Hello,

Our field-robotics group builds its own carriers for outdoor experiments. We need an enclosed four-wheel robot base for rough ground, driven by radio, to take sensor racks round test plots. We and our partner labs will build 60 a year.

It carries 27.2 kg. The racks clamp to standard 1 inch (25.4 mm) T-slot profile, in two rows 254 mm apart and up to 350 mm long.

With that load it should drive on level grass and gravel at 0.9 m/s or more, clear stones 80 mm high, and turn on the spot, also on dry paving (friction about 0.8). Expect dust, wet grass and thrown grit; we stay in when it rains. Supply is 24 V, for 1.1 hours at an average draw of 110 W. Our chargers have a 5.5 x 2.5 mm barrel plug.

It must stop when the radio signal is lost. One switch on the outside must cut all drive power, and backing into a fence post of 50 mm or more must not damage or throw it.

The base travels in a box of 800 x 650 x 320 mm inside, length by width by height. Two people lift it, so 28 kg is the most it may weigh unloaded. Students must be able to change batteries and wheels with hand tools.

We aim at 2,000 euros each for parts and labour, with any tooling paid off within one year's build.

The work goes to a general small-series shop with machining, sheet metal, welding, printing and woodworking. It buys castings, mouldings, coatings, circuit boards and catalogue parts from outside.

Kind regards

# The design

**1. Turning on paving sizes the motors**

I allow 25.0 kg for the base. Loaded, that is 52.2 kg, or 128 N on each wheel. On level grass, with rolling resistance taken as 6%, a wheel needs 0.06 x 512 N x 0.131 m / 4 = 1.0 N m.

Turning on the spot drags the tyres sideways. With axles 457.2 mm apart and wheels 489 mm apart, the lengthwise share of the friction is 228.6 / √(228.6² + 244.5²) = 0.683. Each wheel then needs 0.8 x 128 x 0.683 x 0.131 = 9.2 N m.

So I want 1.8 N m lasting and 11 N m for some seconds, at 78 rpm.

**2. Fixed wheels, and a wheelbase shorter than the box allows**

A steered axle cannot turn the base on the spot. I fix all four wheels and run the two sides at different speeds. There is no suspension; 262 mm pneumatic lug tyres take up the small bumps.

Filling the 800 mm box would allow a 538 mm wheelbase, but the turn would then need 9.9 N m and use up two fifths of the reserve. At 457.2 mm, two batteries and an electronics tray still fit between the front and rear motors.

**3. One gear motor to each wheel**

One motor a side with chains would need 18.4 N m from each motor, plus sprockets, tensioners and guards. Four 42 mm planetary gear motors, 84:1, need none of that. Each is 115 mm long without shaft, rear bearing and tags, so two lie in line across the 330 mm bay. They must be ordered with steel gears for 15 N m momentary.

**4. One bearing, out inside the rim**

A wheel straight on the gearbox shaft would load it with 128 N x 79 mm = 10.1 N m. Such a gearbox allows about 120 N at mid-shaft, or 1.2 N m. So each axle gets a 6903 bearing (17 x 30 x 7 mm) in a turned housing that reaches into the rim, 22.5 mm from the wheel's middle plane. The gearbox's own bearing, about 63 mm further in, is the second support.

Two bearings and a flexible coupling per axle would spare the gearbox. They cost four more bearings and four couplings, so the price aim decides against them. The shortfall is in the check.

**5. A shaft joint without backlash**

A set screw on a flat works loose when the drive keeps reversing. The S355 axle has a D-shaped bore slit for 26 mm, and a bought clamp collar closes it on the 8 mm shaft. Its M5 screw at 9 N m gives about 14 kN on the shaft, by estimate. That holds 2 x 0.12 x 14 kN x 4 mm = 13 N m, against 11. A 12 mm hole in the side member admits the key.

**6. A tub below, and a cover that carries the load**

Steel at half the thickness would still add about 3 kg to chassis and cover, and needs paint. I use bare aluminium:
- The floor and end walls are one 3 mm folded pan.
- The side members are 76.2 x 25.4 mm tube. Motor and bearing housing bolt to opposite walls, and the clamp sits between them.

A moulded cover needs a tool that 60 covers must pay for, and a frame under the racks. A folded 2.3 mm cover needs neither. Two T-slot rails run along its top almost from fold to fold. Its side walls rest in arches on the four bearing housings, so the payload goes to the wheels without passing through the cover bolts. If the top alone bends between its walls, the stress is 133 N x 67 mm / 353 mm³ = 25 MPa.

**7. Energy, current and stopping**

Two 12 V, 9 Ah lead-acid batteries in series weigh 5.4 kg. Lithium would be lighter, but the mass limit allows lead and the price aim favours it. The run asks 110 W / 24 V x 1.1 h = 5.0 Ah, 56% of the nominal charge. Batteries of 8 Ah in the same case would give about 60% at this current, or 4.8 Ah, and just miss that.

The driver has two channels of 12 A, 25 A peak. Two motors at their 11.5 A limit draw 23 A from a channel. All four draw 46 A, through a 50 A fuse and a 50 A DC toggle breaker. The breaker is the main switch, in the rear wall, with one guard cheek above it and one below.

An upright post lies across both cheeks and stops 40 mm from the wall; the lever ends at 26. Between cheeks at the lever's sides, a square post met corner first would sink 20 mm and stand 6 mm past the lever's end. The lever moves up and down with 13 mm left to either cheek, and two fingers grip it from the open sides.

**8. Wires that never cross a joint**

All motors stand in the frame. Their 1.5 mm² leads run through clips on the tray and past the batteries. Battery leads are 6 mm², and the minus returns by wire, not through the chassis. Five leads to the rear wall share one clip and pass round the rear battery, so that it lifts out.

**Making, at 60 a year**

- Pan, cover, guard, brackets, tray: 5052-H32, laser and press brake. Bends need radii and reliefs; the side members' lower corners are rounded 4.5 mm to clear the pan's 4 mm bends.
- Side members: 6061-T6 tube, sawn and milled. Both seats of an axle are bored in one set-up, because the axle has no flexible coupling.
- Rails: sawn 6063-T6 profile.
- Housings: turned 6061-T6, with spigot, flange face and bearing seat in one chucking.
- Axles: turned, broached, slit. Lock collars: turned free-cutting steel.
- Axle flanges: laser-cut S235 plate, welded to the axles, then plated and painted.
- Heat sink: milled. Driver board: four layers, made outside.
- Bought: gear motors, bearings, clamp collars, split rims, tyres, warning labels, batteries, switch, fuses, receiver, connectors.

**Assembly and service**

1. Weld side members and guard to the pan. Set the rivet nuts; fit charge socket and aerial.
2. Set the gear motors in from inside and drive their screws through the large outer bores.
3. Build each axle, bearing and housing as a cartridge, slide it onto its shaft, bolt it down and tighten the clamp.
4. Fit the switch, then the finished tray.
5. Clamp the batteries over foam, plug in the leads, and put the fuses in last.
6. Fit the inflated wheels, then the cover with its rails.

Four bolts free the cover, and two more free each battery bracket. A wheel comes off whole with four M8 nuts. Let the tyre down before undoing the four M6 bolts that join its rim halves. If this is forgotten the halves burst apart, so each wheel carries a printed warning on its outer face, just inside the ring of those bolts.

**Check against the brief**

- Payload 27.2 kg: met for stress at rest, with 25 MPa in the cover against a yield of some 160, and 133 N x 330 mm / 4 / 1,550 mm³ = 7 MPa in a rail against some 170. Fatigue from jolts at the rail screws' holes and the sag of the top are to be tested, and loaded turns on paving overload the gearbox bearing (see below).
- Rack interface: met, 25.4 mm rails, 254 mm apart, 406 mm long.
- Speed: met at 24 V, π x 0.262 x 78 / 60 = 1.07 m/s. With the batteries down to 21 V it falls to about 0.94 m/s, and a little more on squashed tyres, so the end of the charge is to be tested.
- Turning on paving, loaded: the torque is there, 9.2 of 11 N m. The motors' heat allows about 7 s from cold, perhaps 100 degrees by estimate, so a half turn in one go is missed. Larger gear motors must manage it, with output bearings for the load given below; size, mass and price are to be worked out. At friction 1.0 it stalls.
- Stones of 80 mm: met, 91 mm under the bracket bolts' heads, less a few millimetres of tyre squash.
- 1.1 hours at 110 W: to be tested; lead-acid gives less than its nominal charge at this current, about 60%. Here that is 0.6 x 9 = 5.4 Ah against the 5.0 Ah asked, too close to count as met before that test.
- Charger plug: met, 5.5 x 2.5 mm socket in the rear wall.
- Grit and wet grass: to be tested; the cover has no gasket.
- Stop on signal loss: missed on slopes for want of a brake (see below); on the level to be tested, as the driver's firmware is still to be written.
- Outside switch: met; it cuts all four drives.
- Fence post: met for reach, as an upright post stops 40 - 26 = 14 mm short of the lever, also corner first. Whether the cheeks hold a full push or a blow at speed is to be tested.
- Box: met, 719 x 577 x 282 mm over lugs, whiskers and rails (711 x 572 x 279 nominal).
- Mass: met as drawn, 25.0 kg specified. The pieces add up to about 24.7 kg, and the leads to 0.2 kg by estimate. That leaves 28 - 25.0 = 3.0 kg for larger motors and brakes.
- Hand tools: met, 10 mm spanners for cover and battery brackets, 13 mm for the wheels.
- Cost: not costed, nor is the tooling that 60 bases must pay off, such as the broach for the axles' D-shaped bore. Folded sheet, catalogue parts, one bearing an axle and lead batteries serve it.

Trade-offs, all still open:
- The gearbox bearing carries 128 x 22.5 / 63 = 46 N standing, but about 203 N in a loaded turn on paving. At mid-shaft that equals 270 N against some 120 N allowed, so such turns shorten its life.
- Lasting pull is 4 x 1.8 / 0.131 = 55 N. Loaded slopes over about 2.7 degrees on grass can only be short. The brief names no slope, so you must tell me how steep and long yours are before I choose the larger motors.
- There is no brake. Switched off, the base can roll down a slope. A spring-applied brake on one motor a side must hold it then, and after a signal loss, when shorted motors only slow it; its torque is to be worked out.

To be done next, since the model that follows has neither the larger motors nor the brakes yet:
1. Settle motors and brakes; release waits for them.
2. Add up the mass with them, and work out the cost.

design.py (build123d, millimetres) builds the pieces and their assembly, and ends with product, the parts list, where each made piece names the folder of its shop programs. Its other words: bodies: what moves as one, the first standing still; joins: how the copies of a body hold; joints: a tree, each at 0 in the pose drawn; holds_by: the pair that keeps a setting, or hand, or load; rolls: how it runs on the floor; cables: drawn only; order: each copy with the way it comes from, and how far; show: about six seconds of the product at work; along: threaded on before the wire is fixed; carries: the load of its use; yearly: how many are made in a year; spec: the ratings, loads, sizes and flows of such a product; drives: what moves each axis; tools: tool points with their payload. Part 1 of 2:

FILE: design.py
"""Four-wheel enclosed skid-steer robot base: a welded aluminium tub under a folded cover, with one gear motor to each lug tyre.

The axles lie along x and the front is toward -y.
"""

import math
from copy import deepcopy

from build123d import *


# ---------------------------------------------------------------- sizes
WHEELBASE = 457.2
TRACK = 489
TYRE_D = 262  # over the lugs of a nominal 10 inch tyre
AXLE_Z = TYRE_D / 2
CLEARANCE = 95  # under the chassis
M3_HOLE, M4_HOLE, M5_HOLE, M6_HOLE, M8_HOLE = 3.4, 4.5, 5.3, 6.6, 9
LEAD_IN = 0.5
FIT_PLAY = 0.4  # at each end of what goes between or over two folded walls
CONTACT_GRIP = 0.04  # by which tabs, blades and plugs are thicker than their sprung sockets

# Chassis pan: floor and end walls
CHASSIS_L, CHASSIS_W = 558.8, 381
PAN_T, PAN_R = 3.04, 4
FLOOR_Z = CLEARANCE + PAN_T
RIVET_HOLE = 9  # for M6 rivet nuts
PANEL_Z = 129  # switch, charge socket and aerial in the rear wall
SWITCH_HOLE = 12.7
CHARGE_X, AERIAL_X, M12_HOLE = 36, -100, 12.2  # the aerial stands clear of the switch guard
GUARD_W, GUARD_H, GUARD_REACH, GUARD_CORNER = 46, 44, 40, 12  # one cheek above the lever and one below, so that an upright post lies across both
WELD_W, WELD_H, WELD_PITCH = 4.6, 1, 3  # rippled TIG beads at the corners of chassis and cover
CHASSIS_WELD_Z = CLEARANCE + PAN_R + PAN_T

# Side member: 3 x 1 x 1/8 inch tube
MEMBER_H, MEMBER_W, MEMBER_WALL = 76.2, 25.4, 3.175  # section
MEMBER_L = CHASSIS_L - 2 * (PAN_T + FIT_PLAY)
MEMBER_CORNER = 4.5  # clears the pan's bends
CHASSIS_H = PAN_T + MEMBER_H
BAY_W = CHASSIS_W - 2 * MEMBER_W
SPIGOT_BORE = 46  # centres the bearing housing and admits the motor screws
KEY_HOLE = 12  # over each axle's clamp screw, which is seen past the key
TRAY_BOLT_Y = 89
SPACER_D, SPACER_L, SPACER_HOLE = 9.5, MEMBER_W - MEMBER_WALL, 9.7  # round each bolt, so that it doesn't squeeze the tube

# Cover
SHEET_T, SHEET_R = 2.28, 2.5  # cover and tray
RIVET_HEAD_H = 1.5
LIP_OUT = RIVET_HEAD_H + FIT_PLAY + SHEET_T
COVER_L, COVER_W = CHASSIS_L + 2 * LIP_OUT, 388
COVER_Z, COVER_H = 257, 103  # top above the floor; depth of the walls
BEVEL = 80  # rise and run of the 45 degree ends
TOP_L = COVER_L - 2 * BEVEL
SEAM_GAP, RELIEF = 0.2, 2.3  # at the four corner seams, which are TIG welded
COVER_BOLT_X, COVER_BOLT_Z = 154, 162
LIP_HOLE = 7.5  # under the washers
LIP_EAR_R = 10  # the lip's edge swells round each bolt
ARCH_PLAY = 0.3  # the side walls rest in arches on the four bearing housings, which brings the bolt holes in line

# Payload rails: 10 series T-slot profile, 1 x 1 inch
RAIL, RAIL_L, RAIL_SPACING = 25.4, 406.4, 254
SLOT_MOUTH, SLOT_LIP, SLOT_W = 6.5, 2.2, 14.3
RAIL_CORE, RAIL_WEB, RAIL_HOLE, RAIL_CORNER = 8.8, 2.2, 5.2, 1.5
FLUTES, FLUTE_W, FLUTE_H = (5.6, 9), 1.6, 0.15  # two shallow grooves to each side of a slot
RAIL_SCREWS, RAIL_SCREW_PITCH = 3, 165  # from below

# Gear motor of the 42 mm class
GEARBOX_D, GEARBOX_L, CAN_D, CAN_L = 42, 46, 45, 69
PILOT_BORE, PILOT_H, MOTOR_PCD, MOTOR_THREAD_L = 25, 2, 35, 8
SHAFT_BORE, SHAFT_L, SHAFT_FLAT, FLAT_L = 8, 20, 7, 15
MOTOR_TAG_Y, MOTOR_TAG_L = 14, 6
CASE_SCREW_D, CASE_SCREW_Z = 5.5, (-14, -38)  # two rings of three hold the ring gear between its end pieces
VENT_L, VENT_W = 17, 7
VOLTS, MOTOR_RPM, MOTOR_RATED, RATED_AMPS = 24, 78, 1.8, 2.3
MOTOR_PEAK, PEAK_AMPS = 11, 11.5  # at the driver's limit; a loaded turn on the spot asks 9.2 N m at friction 0.8

# Wheel drive. Heights run outward along the axle from the chassis' side face.
BEARING_BORE, BEARING_D, BEARING_W = 17, 30, 7  # 6903-2RS
BEARING_TOP = 35
SEAT_D = BEARING_D - 0.02  # N7
BEARING_FOOT = BEARING_TOP - BEARING_W
HOUSING_D, HOUSING_T, HOUSING_PCD = 70, 5, 58
SPIGOT_D, SPIGOT_L = SPIGOT_BORE - 0.04, 3
NECK_D, NECK_TOP, LIP_D = 40, BEARING_TOP + 2, 27
THROAT_D, THROAT_TOP = 30.5, BEARING_TOP - 12  # the bearing drops through here to its seat
GROOVE_D, GROOVE_W, CIRCLIP_T = 31.4, 1.3, 1.2  # DIN 472
DRAIN_D = 7  # admits the collar's set screw, and points down
COLLAR_D, COLLAR_L, NOSE_D, NOSE_L = 28, 11, 20, 3
COLLAR_FOOT = BEARING_FOOT - NOSE_L - COLLAR_L
COLLAR_SCREW_Z = COLLAR_FOOT + COLLAR_L / 2
AXLE_FOOT, AXLE_END_D, JOURNAL_D, AXLE_D = -20, 16.96, 17.01, 20
SHAFT_FLAT_X = SHAFT_FLAT - SHAFT_BORE / 2
SOCKET_L, SOCKET_FLAT_X = 15, SHAFT_FLAT_X + 0.03  # a D-shaped bore, clamped on the motor shaft's round flanks; its flat clocks the axle and backs the clamp
SLIT_W, SLIT_L = 1, 26  # through the middle of the flat, so that the socket closes like a collet
HOLLOW_D = 9  # lets the broach through, and is plugged at the wheel
HOLLOW_POINT = HOLLOW_D / 2 / math.tan(math.radians(70))
SET_SCREW_D, SET_SCREW_L = 6, 6  # in the lock collar
CLAMP_BORE, CLAMP_D, CLAMP_W, CLAMP_GAP = 16, 34, 13, 1.6
CLAMP_Z, CLAMP_SEAT_D = -12, CLAMP_BORE - 0.02  # over the middle of the shaft's grip
CLAMP_TOP = CLAMP_Z + CLAMP_W / 2
CLAMP_SCREW_D, CLAMP_SCREW_L, CLAMP_SCREW_Y, CLAMP_HEAD_X, CLAMP_COUNTERBORE = 5, 14, 12, 5, 9  # class 12.9, tightened to 9 N m
WHEEL_Z = (TRACK - CHASSIS_W) / 2
RIM_T = 1.5
FLANGE_T, FLANGE_HUB_D, FLANGE_ARM_W, FLANGE_FILLET = 4.76, 36, 20, 6
FLANGE_Z = WHEEL_Z - RIM_T - FLANGE_T
STUB_D, STUB_HOLE, STUB_TOP = 14, 14.2, WHEEL_Z + 6  # centres flange and rim
WHEEL_PCD, STUD_D, STUD_L = 71, 8, 20  # knurled M8 wheel studs
STUD_HEAD_D, STUD_HEAD_H, KNURL_D = 13, 4, 8.06
RIM_PCD = 78  # four M6 bolts between the flange's arms hold the rim halves together

# Tyre 4.10/3.50-4 with chevron lugs, on a split rim
CARCASS_D, CARCASS_W, CARCASS_R, CARCASS_FOOT = 242, 80, 32, 55
TYRE_W, SHOULDER_D = 82, 238
TYRE_WALL, BEAD_W, TUBE_WALL = 5, 6, 1.2
LUGS, LUG_W, LUG_SLANT, LUG_OVER, LUG_DRAFT = 12, 11, 35, 9, 5  # to a side; each crosses the middle by LUG_OVER
LUG_BLEND, BLEND_STATIONS, BLEND_PITCH = 3, 7, 8  # at the foot of each flank; it runs out on the shoulder
WHISKER_D, WHISKER_L, WHISKER_LEAN, WHISKER_PITCH = 1.8, 7, 35, 6  # a pair on each lug's shoulder
RIDGE_D, RIDGE_R = 164, 1.5  # a ring on each side wall
PIPS, PIP_PCD, PIP_H = 24, 174, 2.5  # stubs of the mould's vents, outside that ring
TREAD_TURNS = (20, 0, 11, 22)
RIM_D, RIM_W, RIM_FLANGE_D = 101.6, 54, 120  # for 4 inch tyres
VALVE_D, VALVE_HOLE, VALVE_R, VALVE_Z, VALVE_TOP = 8, 10, 38, 15, 34
VALVE_BASE_D, VALVE_BASE_L = VALVE_HOLE - 0.2, 5  # rubber; it fills the hole in the outer rim half
VALVE_TURN = 155  # between a rim bolt and a stud, clear of both spanners
WARNING_BORE, WARNING_D, WARNING_T = 18, 52, 0.3  # a ring label round the stub, clear of the nuts and their spanners

# Batteries, 12 V 9 Ah, with their brackets
BATTERY_L, BATTERY_W, BATTERY_H, BATTERY_Y = 151, 65, 94, 150
POLE_X, POLE_Y, POLE_RISE = 60, 22.5, 5
TAB_W, TAB_T, TAB_L = 6.35, 0.8, 8  # 1/4 inch push-on tab
PAD_L, PAD_W, PAD_T, PAD_SQUEEZED, PAD_X = 40, 24, 5, 3.6, 53  # squeezed 28%; a battery's sizes vary by 1 mm either way
BRACKET_W, BRACKET_PLAY, BRACKET_FOOT = 25.4, 0.8, 26
BRACKET_T, BRACKET_R = PAN_T, PAN_R
BRACKET_H = BATTERY_H + 2 * PAD_SQUEEZED + BRACKET_T
BRACKET_BOLT_X = 95
EAR_W, EAR_H = 50, 24

# Electronics tray
TRAY_W, TRAY_L, TRAY_Z, TRAY_H = BAY_W - 2 * FIT_PLAY, 202, 111, 32
TRAY_TOP = TRAY_Z + SHEET_T
TRAY_NUT_HOLE, TRAY_NUT_H = 6, 1  # M4 rivet nuts, so that clips and fuse holder come off from above
TRAY_SEAT = TRAY_TOP + TRAY_NUT_H
CLIP_X, CLIP_Y, CLIP_BORE, CLIP_T, CLIP_REACH = 132, 80, 6.5, 1, 11
HARNESS_X, HARNESS_BORE = -104, 10
FUSE_AT, FUSE_BLOCK, FUSE_SCREW_AT, FUSE_FOOT_T = (62, 74), (64, 24, 20), (22, -18), 3
HOLDER_AT, HOLDER, HOLDER_SCREW_X = (-20, 76), (12, 44, 16), 14  # of the charge fuse
RECEIVER_Y, RECEIVER_SIZE, TAPE_T = -70, (47, 26, 15), 1
SERVO_X = (12, 18)

# Motor driver, two channels of 12 A and 25 A peak
BOARD_L, BOARD_W, BOARD_T, BOARD_CORNER, BOARD_HOLE = 100, 80, 1.6, 2, 3.2
POST_DX, POST_DY, POST_H = 92, 72, 12
BOARD_Z = TRAY_TOP + POST_H
BOARD_TOP = BOARD_Z + BOARD_T
FET_PITCH, FET_H = 7.2, 1  # two power transistors to a half bridge
CHANNEL_X = 15
BRIDGE_X = [s * CHANNEL_X + t * FET_PITCH for s in (-1, 1) for t in (-1, 1)]
SINK_L, SINK_W, SINK_H, SINK_SCREW_X = 74, 18, 15, 33.5
SINK_FOOT, SINK_GAP, SINK_THREAD_L, SINK_DRILL_L = 7, FET_H + 0.8, 6, 8
FIN_SLOTS, FIN_PITCH, FIN_SLOT_W, FIN_H = 11, 5.4, 3.175, 9
SUPPLY_AT = (0, 21)
MOTOR_SOCKETS = [(s * CHANNEL_X, y) for s in (-1, 1) for y in (16, 28.5)]
SIGNAL_SOCKETS = [(19, -35), (31.5, -35)]
# Keyed connectors: length, width, socket height, mated height, distance between the outer poles, pin diameter, hole in the board
XT60 = (15.6, 8.1, 16, 24, 7.2, 4.3, 4.5)
XT30 = (10.2, 5.2, 10, 17, 5, 1.6, 1.8)
XH3 = (9.9, 5.8, 7, 10, 5, 0.7, 0.95)

LOW = (Align.CENTER, Align.CENTER, Align.MIN)
HIGH = (Align.CENTER, Align.CENTER, Align.MAX)
SIDES = (-1, 1)
CORNERS = [(s, t) for s in SIDES for t in SIDES]


# ---------------------------------------------------------------- helpers
def folded(outside, inside, turns, thickness, radius):
    """Section of a folded sheet, from the corner points of its two faces. turns: 1 at each bend that the first face goes round, else -1."""
    with BuildSketch() as section:
        Polygon(*outside, *inside[::-1], align=None)
        for face, way in ((outside, 1), (inside, -1)):
            for corner, turn in zip(face[1:-1], turns):
                fillet(section.vertices().sort_by_distance((*corner, 0))[0], radius + thickness * (turn == way))
    return section.sketch


def mirrored(half):
    """The points of a symmetric section, from those of its right half."""
    return [(-x, y) for x, y in half[::-1]] + list(half)


def channel(width, height, thickness, radius):
    """Section of a U that stands on its web."""
    return folded(mirrored([(width / 2, 0), (width / 2, height)]), mirrored([(width / 2 - thickness, thickness), (width / 2 - thickness, height)]), (1, 1), thickness, radius)


def hexagon(across_flats, height):
    """A hexagon head or nut on z = 0, with its corners turned off."""
    flat, corner = across_flats / 2, across_flats / math.sqrt(3) + 0.05
    drop = 0.6 * (corner - flat)
    with BuildPart() as body:
        with BuildSketch():
            RegularPolygon(flat, 6, major_radius=False)
        extrude(amount=height)
        with BuildSketch(Plane.XZ):
            Polygon((0, 0), (flat - 0.05, 0), (corner, drop), (corner, height - drop), (flat - 0.05, height), (0, height), align=None)
        revolve(axis=Axis.Z, mode=Mode.INTERSECT)
    return body.part


def facing(origin, z_dir, x_dir):
    return Plane(origin, x_dir=x_dir, z_dir=z_dir).location


def square(pcd, start=45):
    """Four points on a bolt circle."""
    return [(pcd / 2 * math.cos(math.radians(start + 90 * k)), pcd / 2 * math.sin(math.radians(start + 90 * k))) for k in range(4)]


POSTS = [(s * POST_DX / 2, t * POST_DY / 2) for s, t in CORNERS]
SINK_SCREWS = [(s * SINK_SCREW_X, 0) for s in SIDES]
RAIL_SCREW_AT = [(s * RAIL_SPACING / 2, (k - (RAIL_SCREWS - 1) / 2) * RAIL_SCREW_PITCH) for s in SIDES for k in range(RAIL_SCREWS)]
BRACKET_BOLTS = [(s * BRACKET_BOLT_X, t * BATTERY_Y) for s, t in CORNERS]
CLIP_SCREWS = [(s * (CLIP_X - CLIP_REACH), t * CLIP_Y) for s, t in CORNERS] + [(HARNESS_X + CLIP_REACH, CLIP_Y)]
BLOCK_HOLES, HOLDER_HOLES = [(s * FUSE_SCREW_AT[0], s * FUSE_SCREW_AT[1]) for s in SIDES], [(s * HOLDER_SCREW_X, 0) for s in SIDES]
FUSE_SCREWS = [(at[0] + x, at[1] + y) for at, holes in ((FUSE_AT, BLOCK_HOLES), (HOLDER_AT, HOLDER_HOLES)) for x, y in holes]
REAR_HOLES = [(0, SWITCH_HOLE), (CHARGE_X, M12_HOLE), (AERIAL_X, M12_HOLE)]


# ---------------------------------------------------------------- chassis and cover
def make_chassis_pan():
    with BuildPart() as pan:
        with BuildSketch(Plane.YZ):
            add(channel(CHASSIS_L, CHASSIS_H, PAN_T, PAN_R))
        extrude(amount=CHASSIS_W / 2, both=True)
        with BuildSketch(Plane.XZ):
            with Locations(*[(s * COVER_BOLT_X, COVER_BOLT_Z - CLEARANCE) for s in SIDES]):
                Circle(RIVET_HOLE / 2)
        extrude(amount=CHASSIS_L, both=True, mode=Mode.SUBTRACT)
        with BuildSketch(Plane.XZ):
            for x, d in REAR_HOLES:
                with Locations((x, PANEL_Z - CLEARANCE)):
                    Circle(d / 2)
        extrude(amount=-CHASSIS_L, mode=Mode.SUBTRACT)
        with Locations(*BRACKET_BOLTS):
            Hole(M6_HOLE / 2, 2 * PAN_T)
    return pan.part


def make_switch_guard():
    """A U whose web lies on the rear wall at z = 0, under the switch's nut."""
    with BuildPart() as guard:
        with BuildSketch(Plane.XZ):
            add(channel(GUARD_W, GUARD_REACH, PAN_T, PAN_R))
        extrude(amount=GUARD_H / 2, both=True)
        fillet(guard.edges().filter_by(Axis.X).group_by(Axis.Z)[-1], GUARD_CORNER)
        Hole(SWITCH_HOLE / 2)
    return guard.part


def weld_bead(length):
    """Filler metal as laid from the origin along x, over a seam in the plane z = 0."""
    r, ripples = (WELD_W**2 / 4 + WELD_H**2) / (2 * WELD_H), round(length / WELD_PITCH)
    with BuildPart() as bead:
        with Locations(*[Location((length * k / ripples, 0, WELD_H - r), (0, -90, 0)) for k in range(ripples + 1)]):
            Sphere(r)
        split(bisect_by=Plane.XY)
    return bead.part


def make_chassis_weld():
    """Runs up a corner of the chassis; under the cover it is dressed flush."""
    return weld_bead(COVER_Z - COVER_H - WELD_W - CHASSIS_WELD_Z)


MEMBER_FOOT = FLOOR_Z - AXLE_Z


def make_side_member():
    """Lies along x with its outer face on z = 0 and its axles on y = 0."""
    axles = [(s * WHEELBASE / 2, 0) for s in SIDES]
    with BuildPart() as member:
        with BuildSketch(Plane.YZ):
            with Locations((MEMBER_FOOT + MEMBER_H / 2, -MEMBER_W / 2)):
                Rectangle(MEMBER_H, MEMBER_W)
                Rectangle(MEMBER_H - 2 * MEMBER_WALL, MEMBER_W - 2 * MEMBER_WALL, mode=Mode.SUBTRACT)
        extrude(amount=MEMBER_L / 2, both=True)
        with BuildSketch() as outline:
            with Locations((0, MEMBER_FOOT)):
                Rectangle(MEMBER_L, 2 * MEMBER_H, align=(Align.CENTER, Align.MIN))
            fillet(outline.vertices().group_by(Axis.Y)[0], MEMBER_CORNER)
        extrude(amount=-MEMBER_W, mode=Mode.INTERSECT)
        with Locations(*axles):
            CounterSinkHole(SPIGOT_BORE / 2, SPIGOT_BORE / 2 + LEAD_IN, MEMBER_W / 2, 90)
            with PolarLocations(MOTOR_PCD / 2, 4, 45):
                Hole(M4_HOLE / 2)
        with Locations(*[Location((x, y, -MEMBER_W), (180, 0, 0)) for x, y in axles]):
            CounterSinkHole(PILOT_BORE / 2, PILOT_BORE / 2 + LEAD_IN, MEMBER_W / 2, 90)
            with PolarLocations(HOUSING_PCD / 2, 4, 45):
                CounterBoreHole(M6_HOLE / 2, SPACER_HOLE / 2, SPACER_L)
        with Locations(*[Location((s * TRAY_BOLT_Y, 0, -MEMBER_W), (180, 0, 0)) for s in SIDES]):
            CounterBoreHole(M6_HOLE / 2, SPACER_HOLE / 2, SPACER_L)
        with Locations(*[Location((x - CLAMP_SCREW_Y, MEMBER_FOOT + MEMBER_H, CLAMP_Z), (-90, 0, 0)) for x, _ in axles]):
            Hole(KEY_HOLE / 2, 2 * MEMBER_WALL)
    return member.part


SHEET_OUT = SHEET_R + SHEET_T
EIGHTH = math.tan(math.radians(22.5))
TOP_FLAT = TOP_L / 2 - SHEET_OUT * EIGHTH  # half the length between the bevels' bends
WALL_END, WALL_KNEE, WALL_SHOULDER = COVER_L / 2 - SHEET_T - SEAM_GAP, -BEVEL - (SHEET_T + SEAM_GAP) * EIGHTH, SHEET_OUT + RELIEF
WALL_HALF = [(TOP_FLAT - RELIEF, -SHEET_OUT), (WALL_END + WALL_KNEE + WALL_SHOULDER, -WALL_SHOULDER), (WALL_END, WALL_KNEE), (WALL_END, -COVER_H)]


def cover_wall():
    """A side wall below its bend, in y and z from the middle of the top. It is tucked in behind bevel and lip."""
    with BuildSketch() as wall:
        Polygon(*mirrored(WALL_HALF)[::-1], align=None)
        with Locations(*[(t * WHEELBASE / 2, AXLE_Z - ARCH_PLAY - COVER_Z) for t in SIDES]):
            Circle(HOUSING_D / 2 + ARCH_PLAY, mode=Mode.SUBTRACT)
    return wall.sketch


def lip_ear():
    """The lip round a bolt, which stands on the origin."""
    edge = COVER_Z - COVER_H - COVER_BOLT_Z
    with BuildSketch() as ear:
        Circle(LIP_EAR_R)
        with Locations((0, edge)):
            Rectangle(4 * LIP_EAR_R, LIP_EAR_R - edge + 1, align=(Align.CENTER, Align.MIN))
        fillet(ear.vertices().filter_by(lambda v: 1 < abs(v.X) < LIP_EAR_R), 2 * LIP_EAR_R)
    return ear.sketch


def make_cover():
    """The middle of the top's upper face is the origin."""
    slip = SHEET_T * EIGHTH
    outside = mirrored([(TOP_L / 2, 0), (COVER_L / 2, -BEVEL), (COVER_L / 2, -COVER_H)])
    inside = mirrored([(TOP_L / 2 - slip, -SHEET_T), (COVER_L / 2 - SHEET_T, -BEVEL - slip), (COVER_L / 2 - SHEET_T, -COVER_H)])
    bend_x = COVER_W / 2 - SHEET_OUT
    with BuildPart() as cover:
        with BuildSketch(Plane.YZ):
            add(folded(outside, inside, (1, 1, 1, 1), SHEET_T, SHEET_R))
        extrude(amount=COVER_W / 2, both=True)
        with BuildSketch():  # room for the side bends, and their reliefs
            with Locations(*[(s * COVER_W / 2, 0) for s in SIDES]):
                Rectangle(2 * SHEET_OUT, 2 * TOP_FLAT)
            with Locations(*[(s * (bend_x + RELIEF), t * (TOP_FLAT - RELIEF / 2)) for s, t in CORNERS]):
                SlotCenterToCenter(2 * RELIEF, RELIEF)
        extrude(amount=-SHEET_OUT, mode=Mode.SUBTRACT)
        with BuildSketch(Plane.XZ):
            for s in SIDES:
                with Locations((s * bend_x, -SHEET_OUT)):
                    Circle(SHEET_OUT)
                    Circle(SHEET_R, mode=Mode.SUBTRACT)
            Rectangle(2 * bend_x, 4 * SHEET_OUT, mode=Mode.SUBTRACT)
            Rectangle(2 * COVER_W, 2 * SHEET_OUT, mode=Mode.INTERSECT)
        extrude(amount=TOP_FLAT - RELIEF, both=True)
        with BuildSketch(Plane.YZ.offset(-COVER_W / 2), Plane.YZ.offset(COVER_W / 2 - SHEET_T)):
            add(cover_wall())
        extrude(amount=SHEET_T, dir=(1, 0, 0))
        bolts = [(s * COVER_BOLT_X, COVER_BOLT_Z - COVER_Z) for s in SIDES]
        with BuildSketch(Plane.XZ.offset(COVER_L / 2), Plane.XZ.offset(SHEET_T - COVER_L / 2)):
            with Locations(*bolts):
                add(lip_ear())
        extrude(amount=SHEET_T, dir=(0, 1, 0))
        with BuildSketch(Plane.XZ):
            with Locations(*bolts):
                Circle(LIP_HOLE / 2)
        extrude(amount=COVER_L, both=True, mode=Mode.SUBTRACT)
        with Locations(*RAIL_SCREW_AT):
            Hole(M6_HOLE / 2)
    return cover.part


def make_cover_weld(hand):
    """The bead up a lip and along a bevel, with the end that fills the bend's relief.

    Drawn in the cover's coordinates. hand: 1 at the rear left corner, -1 for its mirror image.
    """
    seam = SHEET_T + SEAM_GAP / 2
    knee, bend_x = Vector(COVER_W / 2, COVER_L / 2 - seam, -BEVEL - seam * EIGHTH), COVER_W / 2 - SHEET_OUT
    with BuildPart() as weld:
        for along, length in (((0, -1, 1), (-knee.Z - WELD_W / 2 - WELD_H) * math.sqrt(2)), ((0, 0, -1), COVER_H + knee.Z - WELD_W / 2)):
            with Locations(facing(knee, (1, 0, 0), along)):
                add(weld_bead(length))
        with BuildSketch(Plane.XZ.offset(-TOP_FLAT)):
            with Locations((bend_x, -SHEET_OUT)):
                Circle(SHEET_OUT)
                Circle(SHEET_R, mode=Mode.SUBTRACT)
                Rectangle(SHEET_OUT, SHEET_OUT, align=Align.MIN, mode=Mode.INTERSECT)
        extrude(amount=RELIEF)
        with Locations((bend_x, TOP_FLAT - RELIEF / 2)):
            Cylinder(RELIEF / 2 - 0.05, SHEET_T, align=HIGH)
        with BuildSketch(Plane.YZ.offset(COVER_W / 2)):
            Polygon(*WALL_HALF[:2], (TOP_FLAT, -SHEET_T), align=None)
        extrude(amount=-SHEET_T)
    return weld.part if hand == 1 else mirror(weld.part, Plane.XZ)


def rail_section():
    lip, floor, web = RAIL / 2 - SLOT_LIP, RAIL_CORE / 2, RAIL_WEB / math.sqrt(2)
    slot = [(floor - web, floor), (SLOT_W / 2, SLOT_W / 2 + web), (SLOT_W / 2, lip), (SLOT_MOUTH / 2, lip), (SLOT_MOUTH / 2, RAIL)]
    with BuildSketch() as section:
        RectangleRounded(RAIL, RAIL, RAIL_CORNER)
        with PolarLocations(0, 4):
            Polygon(*mirrored(slot), align=None, mode=Mode.SUBTRACT)
            with Locations(*[(s * x, RAIL / 2) for s in SIDES for x in FLUTES]):
                Polygon((-FLUTE_W / 2, 0), (0, -FLUTE_H), (FLUTE_W / 2, 0), align=None, mode=Mode.SUBTRACT)
        Circle(RAIL_HOLE / 2, mode=Mode.SUBTRACT)
    return section.sketch


def make_payload_rail():
    with BuildPart() as rail:
        extrude(rail_section(), amount=RAIL_L / 2, both=True)
    return rail.part


# ---------------------------------------------------------------- wheel drive
def make_bearing_housing():
    with BuildPart() as housing:
        Cylinder(HOUSING_D / 2, HOUSING_T, align=LOW)
        Cylinder(NECK_D / 2, NECK_TOP, align=LOW)
        Cylinder(SPIGOT_D / 2, SPIGOT_L, align=HIGH)
        levels = housing.edges().filter_by(GeomType.CIRCLE).group_by(Axis.Z)
        chamfer([level.sort_by(SortBy.RADIUS)[-1] for level in levels], LEAD_IN)
        with BuildSketch(Plane.XZ):  # lead-in, throat, bearing seat and lip
            Polygon((0, -SPIGOT_L), (THROAT_D / 2 + LEAD_IN, -SPIGOT_L), (THROAT_D / 2, LEAD_IN - SPIGOT_L), (THROAT_D / 2, THROAT_TOP), (SEAT_D / 2, THROAT_TOP + 1),
                    (SEAT_D / 2, BEARING_TOP), (LIP_D / 2, BEARING_TOP), (LIP_D / 2, NECK_TOP), (0, NECK_TOP), align=None)
        revolve(axis=Axis.Z, mode=Mode.SUBTRACT)
        with Locations((0, 0, BEARING_FOOT)):
            Cylinder(GROOVE_D / 2, GROOVE_W, align=HIGH, mode=Mode.SUBTRACT)
        with PolarLocations(HOUSING_PCD / 2, 4, 45):
            Hole(M6_HOLE / 2)
        with Locations(Location((0, 0, COLLAR_SCREW_Z), (0, -90, 0))):
            Cylinder(DRAIN_D / 2, NECK_D, align=LOW, mode=Mode.SUBTRACT)
    return housing.part


def make_axle():
    """Steps along the axle: slit clamp seat, collar seat, bearing journal, shoulder, wheel stub."""
    socket_top = AXLE_FOOT + SOCKET_L
    with BuildPart() as axle:
        with BuildSketch(Plane.XZ):
            Polygon((0, AXLE_FOOT + SHAFT_BORE / 2 + LEAD_IN), (SHAFT_BORE / 2 + LEAD_IN, AXLE_FOOT), (CLAMP_SEAT_D / 2 - LEAD_IN, AXLE_FOOT), (CLAMP_SEAT_D / 2, AXLE_FOOT + LEAD_IN),
                    (CLAMP_SEAT_D / 2, CLAMP_TOP), (AXLE_END_D / 2, CLAMP_TOP + LEAD_IN), (AXLE_END_D / 2, BEARING_FOOT - 1), (JOURNAL_D / 2, BEARING_FOOT), (JOURNAL_D / 2, BEARING_TOP),
                    (AXLE_D / 2, BEARING_TOP), (AXLE_D / 2, FLANGE_Z), (STUB_D / 2, FLANGE_Z),
                    (STUB_D / 2, STUB_TOP - 2 * LEAD_IN), (STUB_D / 2 - 2 * LEAD_IN, STUB_TOP),
                    (HOLLOW_D / 2 + LEAD_IN, STUB_TOP), (HOLLOW_D / 2, STUB_TOP - LEAD_IN), (HOLLOW_D / 2, socket_top + HOLLOW_POINT), (0, socket_top), align=None)
        revolve(axis=Axis.Z)
        with BuildSketch(Plane.XY.offset(AXLE_FOOT)):
            Circle(SHAFT_BORE / 2)
            with Locations((SOCKET_FLAT_X, 0)):
                Rectangle(SHAFT_BORE, SHAFT_BORE, align=(Align.MIN, Align.CENTER), mode=Mode.SUBTRACT)
        extrude(amount=SOCKET_L + HOLLOW_POINT, mode=Mode.SUBTRACT)
        with Locations((0, 0, AXLE_FOOT)):
            Box(AXLE_D, SLIT_W, SLIT_L, align=LOW, mode=Mode.SUBTRACT)
    return axle.part


def make_clamp_collar():
    """Lies about z = 0 with its gap toward +y; the screw crosses the gap along x."""
    with BuildPart() as collar:
        Cylinder(CLAMP_D / 2, CLAMP_W)
        chamfer(collar.edges().filter_by(GeomType.CIRCLE), LEAD_IN)
        Hole(CLAMP_BORE / 2)
        Box(CLAMP_GAP, CLAMP_D, CLAMP_W, align=(Align.CENTER, Align.MIN, Align.CENTER), mode=Mode.SUBTRACT)
        Box(CLAMP_GAP, (CLAMP_BORE + CLAMP_D) / 4, CLAMP_W, align=(Align.CENTER, Align.MAX, Align.CENTER), mode=Mode.SUBTRACT)  # relief, at which it hinges
        for x, d in ((CLAMP_HEAD_X, CLAMP_COUNTERBORE), (0, M5_HOLE), (-CLAMP_D / 2, CLAMP_SCREW_D)):  # head, shank, thread
            with Locations(Location((x, CLAMP_SCREW_Y, 0), (0, 90, 0))):
                Cylinder(d / 2, CLAMP_D / 2, align=LOW, mode=Mode.SUBTRACT)
    return collar.part


def make_axle_plug():
    """Its head lies on the axle's end at z = 0."""
    with BuildPart() as plug:
        Cylinder(STUB_D / 2 - 1, 1, align=LOW)
        Cylinder((HOLLOW_D + CONTACT_GRIP) / 2, 7, align=HIGH)  # ribbed
        chamfer(plug.edges().group_by(Axis.Z)[0] + plug.edges().group_by(Axis.Z)[-1], LEAD_IN)
        Cylinder(HOLLOW_D / 2 - 1, 7, align=HIGH, mode=Mode.SUBTRACT)
    return plug.part


def flange_outline(stud_hole=STUD_D):
    with BuildSketch() as star:
        Circle(FLANGE_HUB_D / 2)
        for turn in (0, 90):
            SlotCenterToCenter(WHEEL_PCD, FLANGE_ARM_W, rotation=turn)
        fillet(star.vertices().filter_by(lambda v: math.hypot(v.X, v.Y) < FLANGE_HUB_D / 2 + 1), FLANGE_FILLET)
        Circle(STUB_HOLE / 2, mode=Mode.SUBTRACT)
        with PolarLocations(WHEEL_PCD / 2, 4):
            Circle(stud_hole / 2, mode=Mode.SUBTRACT)
    return star.sketch


def make_axle_flange():
    with BuildPart() as flange:
        extrude(flange_outline(), amount=FLANGE_T)
    return flange.part


def make_lock_collar():
    """Its nose holds the bearing's inner ring against the axle's shoulder."""
    with BuildPart() as collar:
        Cylinder(COLLAR_D / 2, COLLAR_L, align=LOW)
        Cylinder(NOSE_D / 2, COLLAR_L + NOSE_L, align=LOW)
        Hole(BEARING_BORE / 2)
        rims = collar.edges().filter_by(GeomType.CIRCLE)
        chamfer(rims.group_by(SortBy.RADIUS)[0] + rims.group_by(SortBy.RADIUS)[-1], LEAD_IN)
        with Locations(Location((0, 0, COLLAR_L / 2), (0, -90, 0))):
            Cylinder(SET_SCREW_D / 2, COLLAR_D, align=LOW, mode=Mode.SUBTRACT)  # tapped M6
    return collar.part


def make_gearbox():
    """Three planetary stages of steel gears, 84:1. The mounting face lies on z = 0."""
    with BuildPart() as box:
        Cylinder(GEARBOX_D / 2, GEARBOX_L, align=HIGH)
        Cylinder(PILOT_BORE / 2 - 0.02, PILOT_H, align=LOW)
        chamfer(box.edges().group_by(Axis.Z)[-1], 0.3)
        with BuildSketch(Plane.XY.offset(-MOTOR_THREAD_L - 2), Plane.XY.offset(4 - GEARBOX_L)):
            Circle(GEARBOX_D / 2)
            Circle(GEARBOX_D / 2 - 0.4, mode=Mode.SUBTRACT)
        extrude(amount=0.5, mode=Mode.SUBTRACT)  # joints of bearing cover, ring gear and motor flange
        for x, y in square(MOTOR_PCD):
            with Locations((x, y)):
                Hole(2, MOTOR_THREAD_L)
        Hole(SHAFT_BORE / 2 + 0.03, 12)  # output bearing
        with BuildSketch(Plane.XY.offset(PILOT_H)):
            Circle(9.5)
            Circle(6, mode=Mode.SUBTRACT)
        extrude(amount=-0.5, mode=Mode.SUBTRACT)  # its seal
        heads = [Plane.YZ.offset(GEARBOX_D / 2).rotated((0, 0, turn)) for turn in (0, 120, 240)]
        with BuildSketch(*heads):
            with Locations(*[(0, z) for z in CASE_SCREW_Z]):
                Circle(CASE_SCREW_D / 2)
        extrude(amount=-0.5, mode=Mode.SUBTRACT)  # sunk screw heads
        with BuildSketch(*heads):
            with Locations(*[(0, z) for z in CASE_SCREW_Z]):
                RegularPolygon(1, 6, major_radius=False)
        extrude(amount=-2, mode=Mode.SUBTRACT)  # their sockets
    return box.part


def make_motor():
    end = -GEARBOX_L - CAN_L
    with BuildPart() as motor:
        with Locations((0, 0, end)):
            Cylinder(CAN_D / 2 - 1.2, CAN_L, align=LOW)
        fillet(motor.edges().group_by(Axis.Z)[0], 1.5)
        with Locations((0, 0, end + 20)):
            Cylinder(CAN_D / 2, 42, align=LOW)  # flux ring round the magnets
        with BuildSketch(*[Plane.YZ.offset(CAN_D / 2).rotated((0, 0, turn)) for turn in range(45, 360, 90)]):
            with Locations((0, end + 11)):
                SlotOverall(VENT_L, VENT_W)
        extrude(amount=-5, mode=Mode.SUBTRACT)  # vents at the brushes
        with Locations((0, 0, end)):
            Cylinder(7, 4, align=HIGH)  # rear bearing
        for t in SIDES:
            with Locations((0, t * MOTOR_TAG_Y, end)):
                Box(4.8, 0.5, MOTOR_TAG_L, align=HIGH)
    return motor.part


def make_motor_shaft():
    with BuildPart() as shaft:
        with Locations((0, 0, SHAFT_L)):
            Cylinder(SHAFT_BORE / 2 - 0.01, SHAFT_L + 12, align=HIGH)
        chamfer(shaft.edges().group_by(Axis.Z)[-1], 0.4)
        with Locations((SHAFT_FLAT, 0, SHAFT_L)):
            Box(SHAFT_BORE, SHAFT_BORE, FLAT_L, align=HIGH, mode=Mode.SUBTRACT)
    return shaft.part


def make_ring(bore, outside, width, edge=0.0):
    """A washer, or a bearing's ring with its edges broken."""
    with BuildPart() as ring:
        Cylinder(outside / 2, width, align=LOW)
        Hole(bore / 2)
        if edge:
            chamfer(ring.edges().filter_by(GeomType.CIRCLE), edge)
    return ring.part


def make_bearing_outer_ring():
    with BuildPart() as ring:
        add(make_ring(25.8, BEARING_D, BEARING_W, 0.3))
        with Locations((0, 0, 0.5)):
            add(make_ring(21.3, 26, BEARING_W - 1))  # balls and cage between the two seals
    return ring.part


def make_circlip():
    with BuildPart() as clip:
        with BuildSketch():
            Circle(GROOVE_D / 2)
            with Locations((0.6, 0)):
                Circle(GROOVE_D / 2 - 2.4, mode=Mode.SUBTRACT)
            with PolarLocations(GROOVE_D / 2 - 2.8, 2, -24, 96):
                Circle(2)
                Circle(1, mode=Mode.SUBTRACT)  # plier holes
            with Locations((GROOVE_D / 2, 0)):
                Rectangle(12, 7, mode=Mode.SUBTRACT)
        extrude(amount=CIRCLIP_T)
    return clip.part


# ---------------------------------------------------------------- wheel
def tread_x(y, z):
    """How far the tyre's body reaches along +x there."""
    past_crown = max(abs(z) - (CARCASS_W / 2 - CARCASS_R), 0)
    return math.sqrt((CARCASS_D / 2 - CARCASS_R + math.sqrt(CARCASS_R**2 - past_crown**2)) ** 2 - y**2)


def lug_foot(middle, blend):
    """Section across a lug's foot, with a hollow blend from each flank into the tread."""
    across = Vector(0, math.cos(math.radians(LUG_SLANT)), -math.sin(math.radians(LUG_SLANT)))
    flank = LUG_W / 2 + (TYRE_D / 2 + 1 - tread_x(middle.Y, middle.Z)) * math.tan(math.radians(LUG_DRAFT))

    def spot(out, rise):
        on = middle + across * out
        return Vector(tread_x(on.Y, on.Z) + rise, on.Y, on.Z)

    left, right = ([spot(t * (flank - 0.4), blend), spot(t * (flank + 0.3 * blend), 0.3 * blend), spot(t * (flank + blend + 0.5), -0.3)] for t in SIDES)
    with BuildLine() as outline:
        ThreePointArc(*left)
        Polyline(left[-1], spot(0, -TYRE_WALL + 1), right[-1])
        ThreePointArc(*right[::-1])
        Line(right[0], left[0])
    return Face(outline.wire())


def lug():
    """One lug on +x, from just past the middle of the tread over the shoulder at +z, with its moulding whiskers."""
    half, slant = TYRE_W / 2, math.radians(LUG_SLANT)
    reach = (half / 2 + LUG_OVER) / math.cos(slant)
    with BuildPart() as bar:
        with BuildSketch(Plane.XZ):
            with BuildLine():
                ThreePointArc((SHOULDER_D / 2, -half), (TYRE_D / 2, 0), (SHOULDER_D / 2, half))
                Polyline((SHOULDER_D / 2, half), (96, half - 0.4), (90, half - 5), (90, 5 - half), (96, 0.4 - half), (SHOULDER_D / 2, -half))
            make_face()
        revolve(axis=Axis.Z)
        with BuildSketch(Plane.YZ.offset(TYRE_D / 2 + 1)):
            with Locations(Location((0, half / 2), -LUG_SLANT)):
                with Locations((0, -reach)):
                    Rectangle(LUG_W, TYRE_W, align=(Align.CENTER, Align.MIN))
        extrude(amount=-52, taper=-LUG_DRAFT, mode=Mode.INTERSECT)
        along = Vector(0, math.sin(slant), math.cos(slant))
        loft([lug_foot(Vector(0, 0, half / 2) + along * (k * BLEND_PITCH + 0.2 - reach), LUG_BLEND * min(1, (BLEND_STATIONS - k) / 3)) for k in range(BLEND_STATIONS)])
        with Locations(*[Location((SHOULDER_D / 2 - 3, (half / 2 - 3) * math.tan(slant) + t * WHISKER_PITCH / 2, half - 4), (0, 90 - WHISKER_LEAN, 0)) for t in SIDES]):
            Cone(WHISKER_D / 2 + 0.3, WHISKER_D / 2 - 0.3, WHISKER_L + 4, align=LOW)
    return bar.part


def air_room(inset):
    """Section of the tyre's body, less a wall."""
    with BuildSketch() as room:
        with Locations(((CARCASS_D / 2 + CARCASS_FOOT) / 2, 0)):
            RectangleRounded(CARCASS_D / 2 - CARCASS_FOOT - 2 * inset, CARCASS_W - 2 * inset, CARCASS_R - inset)
    return room.sketch


def tube_room(inset):
    """Section of what the tube fills, less a wall: the inside of the tyre, and the gap between its beads down to the rim."""
    with BuildSketch() as room:
        add(air_room(TYRE_WALL + inset))
        with Locations((RIM_D / 2 + inset, 0)):
            Rectangle(30, RIM_W - 2 * (BEAD_W + inset), align=(Align.MIN, Align.CENTER))
    return room.sketch


def make_tyre():
    one = lug()
    other = one.mirror(Plane.XY)
    flange = RIM_FLANGE_D / 2
    with BuildPart() as tyre:
        with BuildSketch(Plane.XZ):
            add(air_room(0))
            Polygon((RIM_D / 2, -RIM_W / 2), (flange + 0.5, -RIM_W / 2), (flange + 2, -33), (flange + 5, -34.5), (flange + 9, -33), (flange + 9, 33),
                    (flange + 5, 34.5), (flange + 2, 33), (flange + 0.5, RIM_W / 2), (RIM_D / 2, RIM_W / 2), align=None)  # beads, with the rib that guards the rim
            with Locations(*[(RIDGE_D / 2, t * (TYRE_W / 2 - RIDGE_R)) for t in SIDES]):
                Circle(RIDGE_R)
        revolve(axis=Axis.Z)
        add([deepcopy(other if k % 2 else one).rotate(Axis.Z, k * 180 / LUGS) for k in range(2 * LUGS)])
        with BuildSketch():
            with PolarLocations(PIP_PCD / 2, PIPS, 180 / PIPS):
                Circle(WHISKER_D / 2)
        extrude(amount=CARCASS_W / 2 + PIP_H, both=True)
        with BuildSketch(Plane.XZ):
            add(tube_room(0))
        revolve(axis=Axis.Z, mode=Mode.SUBTRACT)
    return tyre.part


def make_inner_tube():
    with BuildPart() as tube:
        with Locations(Location((VALVE_R, 0, VALVE_Z), (0, 90, 0))):
            Cylinder(VALVE_D / 2 - 0.5, RIM_D / 2 + TUBE_WALL / 2 - VALVE_R, align=LOW)  # valve stem, through the rim
        with Locations(Location(((RIM_D + TUBE_WALL) / 2, 0, VALVE_Z), (0, 90, 0))):
            Cylinder(VALVE_BASE_D / 2, VALVE_BASE_L, align=HIGH)
        with Locations((VALVE_R, 0, VALVE_TOP)):
            Cylinder(VALVE_D / 2, VALVE_TOP - VALVE_Z + VALVE_D / 2, align=HIGH)  # bent outward, with its cap
        with BuildSketch(Plane.XZ):
            add(tube_room(0))
        revolve(axis=Axis.Z)
        with BuildSketch(Plane.XZ):
            add(tube_room(TUBE_WALL))
        revolve(axis=Axis.Z, mode=Mode.SUBTRACT)
    return tube.part


def make_inner_rim_half():
    """A pressed cup, whose barrel is whole under the tube; it lies back to back with the outer half on z = 0."""
    seat, top = RIM_D / 2, RIM_W / 2
    outside = [(STUB_HOLE / 2, 0), (seat, 0), (seat, top), (RIM_FLANGE_D / 2, top), (RIM_FLANGE_D / 2, top + 5)]
    inside = [(STUB_HOLE / 2, RIM_T), (seat - RIM_T, RIM_T), (seat - RIM_T, top + RIM_T), (RIM_FLANGE_D / 2 - RIM_T, top + RIM_T), (RIM_FLANGE_D / 2 - RIM_T, top + 5)]
    with BuildPart() as rim:
        with BuildSketch(Plane.XZ):
            add(folded(outside, inside, (1, -1, 1), RIM_T, RIM_T))
        revolve(axis=Axis.Z)
        with PolarLocations(WHEEL_PCD / 2, 4):
            Hole(M8_HOLE / 2)
        with PolarLocations(RIM_PCD / 2, 4, 45):
            Hole(M6_HOLE / 2)
    return rim.part


def make_rim_half():
    """The outer half: the same cup, with the hole for the valve."""
    with BuildPart() as rim:
        add(make_inner_rim_half())
        with Locations(Rot(0, 0, VALVE_TURN) * Location((VALVE_R, 0, VALVE_Z), (0, 90, 0))):
            Cylinder(VALVE_HOLE / 2, 20, align=LOW, mode=Mode.SUBTRACT)
    return rim.part


# ---------------------------------------------------------------- batteries and tray
BRACKET_IN = BATTERY_L / 2 + BRACKET_PLAY
EAR_IN = BATTERY_W / 2 + BRACKET_PLAY


def make_battery_bracket():
    """A hat over the battery's length, with an ear down each of its sides. The feet stand on z = 0."""
    leg, toe, under = BRACKET_IN + BRACKET_T, BRACKET_IN + BRACKET_T + BRACKET_FOOT, BRACKET_H - BRACKET_T
    with BuildPart() as bracket:
        with BuildSketch(Plane.XZ):
            add(folded(mirrored([(leg, BRACKET_H), (leg, BRACKET_T), (toe, BRACKET_T)]), mirrored([(BRACKET_IN, under), (BRACKET_IN, 0), (toe, 0)]), (-1, 1, 1, -1), BRACKET_T, BRACKET_R))
        extrude(amount=BRACKET_W / 2, both=True)
        with BuildSketch(Plane.YZ):
            with Locations(Location((0, BRACKET_H), 180)):
                add(channel(2 * (EAR_IN + BRACKET_T), EAR_H, BRACKET_T, BRACKET_R))
        extrude(amount=EAR_W / 2, both=True)
        with Locations(*[(s * BRACKET_BOLT_X, 0) for s in SIDES]):
            Hole(M6_HOLE / 2)
    return bracket.part


def make_foam_pad():
    with BuildPart() as pad:
        Box(PAD_L, PAD_W, PAD_T, align=LOW)
    return pad.part


def make_battery():
    with BuildPart() as battery:
        Box(BATTERY_L, BATTERY_W, BATTERY_H, align=LOW)
        fillet(battery.edges().filter_by(Axis.Z), 3)
        with BuildSketch(Plane.XY.offset(BATTERY_H - 12)):
            Rectangle(BATTERY_L + 2, BATTERY_W + 2)
            RectangleRounded(BATTERY_L - 1, BATTERY_W - 1, 2.5, mode=Mode.SUBTRACT)
        extrude(amount=0.8, mode=Mode.SUBTRACT)  # seam of the lid
        for t in SIDES:
            with Locations((POLE_X, t * POLE_Y, BATTERY_H)):
                Box(4, TAB_W, POLE_RISE + TAB_T / 2, align=LOW)
            with Locations((POLE_X + 2 + TAB_L / 2, t * POLE_Y, BATTERY_H + POLE_RISE)):
                Box(TAB_L, TAB_W, TAB_T)
    return battery.part


TRAY_HOLES = [(p, M3_HOLE) for p in POSTS] + [(p, TRAY_NUT_HOLE) for p in CLIP_SCREWS + FUSE_SCREWS]


def make_tray():
    with BuildPart() as tray:
        with BuildSketch(Plane.XZ):
            add(channel(TRAY_W, TRAY_H, SHEET_T, SHEET_R))
        extrude(amount=TRAY_L / 2, both=True)
        with BuildSketch(Plane.YZ):
            with Locations(*[(t * TRAY_BOLT_Y, AXLE_Z - TRAY_Z) for t in SIDES]):
                Circle(M6_HOLE / 2)
        extrude(amount=TRAY_W, both=True, mode=Mode.SUBTRACT)
        for at, d in TRAY_HOLES:
            with Locations(at):
                Hole(d / 2)
    return tray.part


# ---------------------------------------------------------------- motor driver
CONNECTORS = [(XT60, Location(SUPPLY_AT, 90))] + [(XT30, Location(at)) for at in MOTOR_SOCKETS] + [(XH3, Location(at)) for at in SIGNAL_SOCKETS]


def pins(kind):
    return [k * kind[4] / 2 for k in ((-1, 0, 1) if kind is XH3 else SIDES)]


def make_driver_board():
    with BuildPart() as board:
        with BuildSketch():
            RectangleRounded(BOARD_L, BOARD_W, BOARD_CORNER)
            with Locations(*POSTS, *SINK_SCREWS):
                Circle(BOARD_HOLE / 2, mode=Mode.SUBTRACT)
            for kind, place in CONNECTORS:
                with Locations(*[place * Pos(x, 0) for x in pins(kind)]):
                    Circle(kind[6] / 2, mode=Mode.SUBTRACT)
        extrude(amount=BOARD_T)
    return board.part


def make_heat_sink():
    """Stands on two feet and bridges the eight power transistors."""
    with BuildPart() as sink:
        Box(SINK_L, SINK_W, SINK_H, align=LOW)
        Box(SINK_L - 2 * SINK_FOOT, SINK_W, SINK_GAP, align=LOW, mode=Mode.SUBTRACT)
        with BuildSketch(Plane.XY.offset(SINK_H)):
            with GridLocations(FIN_PITCH, 0, FIN_SLOTS, 1):
                Rectangle(FIN_SLOT_W, SINK_W)
        extrude(amount=-FIN_H, mode=Mode.SUBTRACT)
        with Locations(*[(s * SINK_SCREW_X, 0) for s in SIDES]):
            Cylinder(1.5, SINK_THREAD_L, align=LOW, mode=Mode.SUBTRACT)  # tapped M3
            Cylinder(1.25, SINK_DRILL_L, align=LOW, mode=Mode.SUBTRACT)
    return sink.part


def make_transistor(width, length, pitch):
    """A flat package with four short leads at each end."""
    with BuildPart() as transistor:
        Box(width, length, FET_H, align=LOW)
        with GridLocations(pitch, 0, 4, 1):
            Box(0.4 * pitch, length + 0.3, 0.2, align=LOW)
    return transistor.part


def make_pad(length, width, thickness):
    with BuildPart() as pad:
        Box(length, width, thickness, align=LOW)
    return pad.part


def keyed(kind, inset):
    """Section of a connector: two corners are cut off, so that it mates one way only."""
    with BuildSketch() as section:
        Rectangle(kind[0] - 2 * inset, kind[1] - 2 * inset)
        chamfer(section.vertices().group_by(Axis.X)[0], kind[1] / 4 - inset / 2)
    return section.sketch


def make_socket(kind):
    with BuildPart() as socket:
        extrude(keyed(kind, 0), amount=kind[2])
        with BuildSketch(Plane.XY.offset(kind[2])):
            add(keyed(kind, 0.7))
        extrude(amount=-0.6 * kind[2], mode=Mode.SUBTRACT)
        for x in pins(kind):
            with Locations((x, 0)):
                Cylinder(kind[5] / 2, BOARD_T + 1.5, align=HIGH)
    return socket.part


def make_plug(kind):
    """Drawn in its socket's coordinates."""
    with BuildPart() as plug:
        with BuildSketch(Plane.XY.offset(kind[2])):
            add(keyed(kind, 0))
        extrude(amount=kind[3] - kind[2])
        with BuildSketch(Plane.XY.offset(kind[2])):
            add(keyed(kind, 0.7 - CONTACT_GRIP / 2))
        extrude(amount=-0.55 * kind[2])
    return plug.part


# ---------------------------------------------------------------- radio, fuses, switch and charge socket
SERVO_PLUG, SERVO_DEPTH = (2.6, 7.8, 14), 7

MAXI_FUSE = (8.9, 29.2, 21.6), (0.8, 24.3, 12.7), 8.3  # ISO 8820-3 type E: body, blades, gap between them
ATO_FUSE = (5, 19, 12), (0.65, 14.5, 6.5), 4  # ISO 8820-3 type C
WIRE_HOLE, WIRE_DEPTH, WIRE_Z, WELL_D, WELL_X = 8, 12, 9, 8, 25  # the fuse block's screw clamps
HOLDER_TABS = [(0, t * 17) for t in SIDES]  # to the charge socket, from the fuse block
POWER_RECEPTACLE, CHARGE_RECEPTACLE = (9.6, 5.6, 6.7, 21), (9, 4.4, 4.4, 16)  # width, thickness, sleeve diameter, length
SWITCH_CASE, SWITCH_BUSH, SWITCH_PIVOT, SWITCH_TILT = (50.8, 19, 38), 12, 7.8, 13
POLE_STUD_D, POLE_STUD_L, POLE_STUD_X, POLE_PAD_D, POLE_PAD_H = 5, 12, 17.5, 11, 2
RING_D, RING_T, RING_NECK, RING_SLEEVE_D, RING_SLEEVE_L, RING_LEAN = 9.5, 1, 8.3, 6.7, 13.5, 20  # they lean, so that the lower one's wire passes the upper stud
RING_WIRE_Z = 2.8
CHARGE_NECK, CHARGE_TAG_L, CHARGE_TAG_X = 14, 4.5, 4
AERIAL_NECK = 11


def make_receiver():
    with BuildPart() as receiver:
        Box(*RECEIVER_SIZE, align=LOW)
        fillet(receiver.edges().filter_by(Axis.Z), 2)
        for x in SERVO_X:
            with Locations((x, 0, RECEIVER_SIZE[2])):
                Box(*[side - CONTACT_GRIP for side in SERVO_PLUG[:2]], SERVO_DEPTH, align=HIGH, mode=Mode.SUBTRACT)
    return receiver.part


def make_aerial():
    with BuildPart() as aerial:
        Cylinder(9.5, 10, align=LOW)
        fillet(aerial.edges().group_by(Axis.Z)[-1], 6)
        Cylinder(6, AERIAL_NECK, align=HIGH)
    return aerial.part


def make_fuse_block():
    """The fuse stands in the middle; a wire goes into each end and is clamped by a screw, sunk out of a finger's reach."""
    length, width, height = FUSE_BLOCK
    blade_t, blade_span, blade_l = MAXI_FUSE[1]
    with BuildPart() as block:
        with BuildSketch():
            RectangleRounded(length, 2 * abs(FUSE_SCREW_AT[1]) + 10, 4)
        extrude(amount=FUSE_FOOT_T)
        Box(length, width, height, align=LOW)
        with Locations(*BLOCK_HOLES):
            Hole(M4_HOLE / 2)
        with Locations((0, 0, height)):
            Box(blade_span, blade_t - CONTACT_GRIP, blade_l, align=HIGH, mode=Mode.SUBTRACT)
        for s in SIDES:
            with Locations(Location((s * length / 2, 0, WIRE_Z), (0, s * 90, 0))):
                Hole(WIRE_HOLE / 2, WIRE_DEPTH)
            with Locations((s * WELL_X, 0, height)):
                Cylinder(WELL_D / 2, 3, align=HIGH, mode=Mode.SUBTRACT)
                Box(1.2, WELL_D - 1, 4.5, align=HIGH, mode=Mode.SUBTRACT)
    return block.part


def make_charge_fuse_holder():
    with BuildPart() as holder:
        with BuildSketch():
            SlotCenterToCenter(2 * HOLDER_SCREW_X, 12)
        extrude(amount=FUSE_FOOT_T)
        Box(*HOLDER, align=LOW)
        with Locations(*HOLDER_HOLES):
            Hole(M4_HOLE / 2)
        with Locations((0, 0, HOLDER[2])):
            Box(ATO_FUSE[1][0] - CONTACT_GRIP, *ATO_FUSE[1][1:], align=HIGH, mode=Mode.SUBTRACT)
            with Locations(*HOLDER_TABS):
                Box(TAB_W, TAB_T, TAB_L, align=LOW)
    return holder.part


def make_fuse(body, blades, gap):
    with BuildPart() as fuse:
        Box(*body, align=LOW)
        Box(*blades, align=HIGH)
        Box(body[0], gap, blades[2], align=HIGH, mode=Mode.SUBTRACT)
    return fuse.part


def make_receptacle(width, thickness, sleeve_d, length):
    """An insulated push-on terminal; the tab enters from below."""
    with BuildPart() as receptacle:
        Box(width, thickness, TAB_L + 2, align=LOW)
        fillet(receptacle.edges().filter_by(Axis.Z), 1)
        with Locations((0, 0, length)):
            Cylinder(sleeve_d / 2, length - TAB_L - 2, align=HIGH)
        Box(TAB_W - CONTACT_GRIP, TAB_T - CONTACT_GRIP, TAB_L, align=LOW, mode=Mode.SUBTRACT)
    return receptacle.part


def make_ring_terminal():
    """The ring lies on z = 0 and the wire leaves along x."""
    with BuildPart() as terminal:
        with BuildSketch():
            Circle(RING_D / 2)
            Rectangle(RING_NECK + 1, RING_D / 2, align=(Align.MIN, Align.CENTER))
            Circle(M5_HOLE / 2, mode=Mode.SUBTRACT)
        extrude(amount=RING_T)
        with Locations(Location((RING_NECK, 0, RING_WIRE_Z), (0, 90, 0))):
            Cylinder(RING_SLEEVE_D / 2, RING_SLEEVE_L, align=LOW)
    return terminal.part


def make_switch_body():
    """The case seats behind the wall at z = 0; each stud stands on a pad."""
    with BuildPart() as body:
        Box(*SWITCH_CASE, align=HIGH)
        chamfer(body.edges().group_by(Axis.Z)[0], 1.2)
        Cylinder(SWITCH_BUSH / 2, SWITCH_BUSH, align=LOW)
        chamfer(body.edges().group_by(Axis.Z)[-1], 0.8)
        with Locations((0, 0, SWITCH_PIVOT - 4.8)):
            Cylinder(4.37, SWITCH_BUSH, align=LOW, mode=Mode.SUBTRACT)
        with Locations(*[(s * POLE_STUD_X, 0, -SWITCH_CASE[2]) for s in SIDES]):
            Cylinder(POLE_PAD_D / 2, POLE_PAD_H, align=HIGH)
            Cylinder(POLE_STUD_D / 2, POLE_PAD_H + POLE_STUD_L, align=HIGH)
    return body.part


def make_switch_lever():
    with BuildPart() as lever:
        with Locations(Location((0, 0, SWITCH_PIVOT), (0, -SWITCH_TILT, 0))):
            Sphere(4.32)
            Cone(2, 3, 21, align=LOW)
        fillet(lever.edges().filter_by(GeomType.CIRCLE).sort_by(Axis.Z)[-1], 2)
    return lever.part


def make_charge_socket():
    with BuildPart() as socket:
        Cylinder(6.9, 2, align=LOW)
        chamfer(socket.edges().group_by(Axis.Z)[-1], 0.5)
        Cylinder(6, CHARGE_NECK, align=HIGH)
        with Locations((0, 0, -8)):
            Cylinder(3.15, 10, align=LOW, mode=Mode.SUBTRACT)  # takes a 5.5 x 2.5 barrel plug
            Cylinder(1.22, 9, align=LOW)
        for x in (0, CHARGE_TAG_X):
            with Locations((x, 0, -CHARGE_NECK)):
                Box(0.4, 2.2, CHARGE_TAG_L, align=HIGH)
    return socket.part


def make_cable_clip(bore):
    """A P-clip whose screw stands on the origin; the cables run along y."""
    with BuildPart() as clip:
        with BuildSketch(Plane.XZ):
            with Locations((CLIP_REACH, bore / 2 + CLIP_T)):
                Circle(bore / 2 + CLIP_T)
            with Locations((-5, 0)):
                Rectangle(CLIP_REACH + 4, 2 * CLIP_T, align=(Align.MIN, Align.MIN))
            with Locations((CLIP_REACH, bore / 2 + CLIP_T)):
                Circle(bore / 2, mode=Mode.SUBTRACT)
        extrude(amount=5, both=True)
        Hole(M4_HOLE / 2)
    return clip.part


# ---------------------------------------------------------------- fasteners
def make_screw(d, length, head, head_d, head_h, key=0.0):
    """head: "socket", "button", "pan" or "hex"."""
    with BuildPart() as screw:
        Cylinder(d / 2, length, align=HIGH)
        chamfer(screw.edges().group_by(Axis.Z)[0], min(0.12 * d, 0.6))
        if head == "hex":
            add(hexagon(head_d, head_h))
        elif head == "socket":
            Cylinder(head_d / 2, head_h, align=LOW)
            chamfer(screw.edges().group_by(Axis.Z)[-1], 0.09 * d)
        else:
            rim = head_h * (0.15 if head == "button" else 0.42)
            with BuildSketch(Plane.XZ):
                with BuildLine():
                    Polyline((0.24 * head_d, head_h), (0, head_h), (0, 0), (head_d / 2, 0), (head_d / 2, rim))
                    RadiusArc((head_d / 2, rim), (0.24 * head_d, head_h), -0.6 * head_d)
                make_face()
            revolve(axis=Axis.Z)
        if key:
            with BuildSketch(Plane.XY.offset(head_h)):
                if head == "pan":
                    Rectangle(key, 0.2 * key)
                    Rectangle(0.2 * key, key)
                else:
                    RegularPolygon(key / 2, 6, major_radius=False)
            extrude(amount=-0.55 * head_h, mode=Mode.SUBTRACT)
    return screw.part


def make_set_screw(d, length):
    with BuildPart() as screw:
        Cylinder(d / 2, length, align=HIGH)
        chamfer(screw.edges().group_by(Axis.Z)[0], 0.12 * d)
        with BuildSketch():
            RegularPolygon(d / 4, 6, major_radius=False)
        extrude(amount=-0.39 * d, mode=Mode.SUBTRACT)
    return screw.part


def make_stud():
    with BuildPart() as stud:
        Cylinder(STUD_D / 2, STUD_L, align=LOW)
        chamfer(stud.edges().group_by(Axis.Z)[-1], 0.6)
        Cylinder(KNURL_D / 2, FLANGE_T, align=LOW)  # the knurl, as it has bitten into the flange
        Cylinder(STUD_HEAD_D / 2, STUD_HEAD_H, align=HIGH)
        fillet(stud.edges().group_by(Axis.Z)[0], STUD_HEAD_H / 2)
    return stud.part


def make_nut(d, across_flats, height, over_insert=0.0):
    with BuildPart() as nut:
        add(hexagon(across_flats, height))
        if over_insert:
            with Locations((0, 0, height)):
                Cone(0.47 * across_flats, 0.4 * across_flats, over_insert - height, align=LOW)
        Hole(d / 2)
    return nut.part
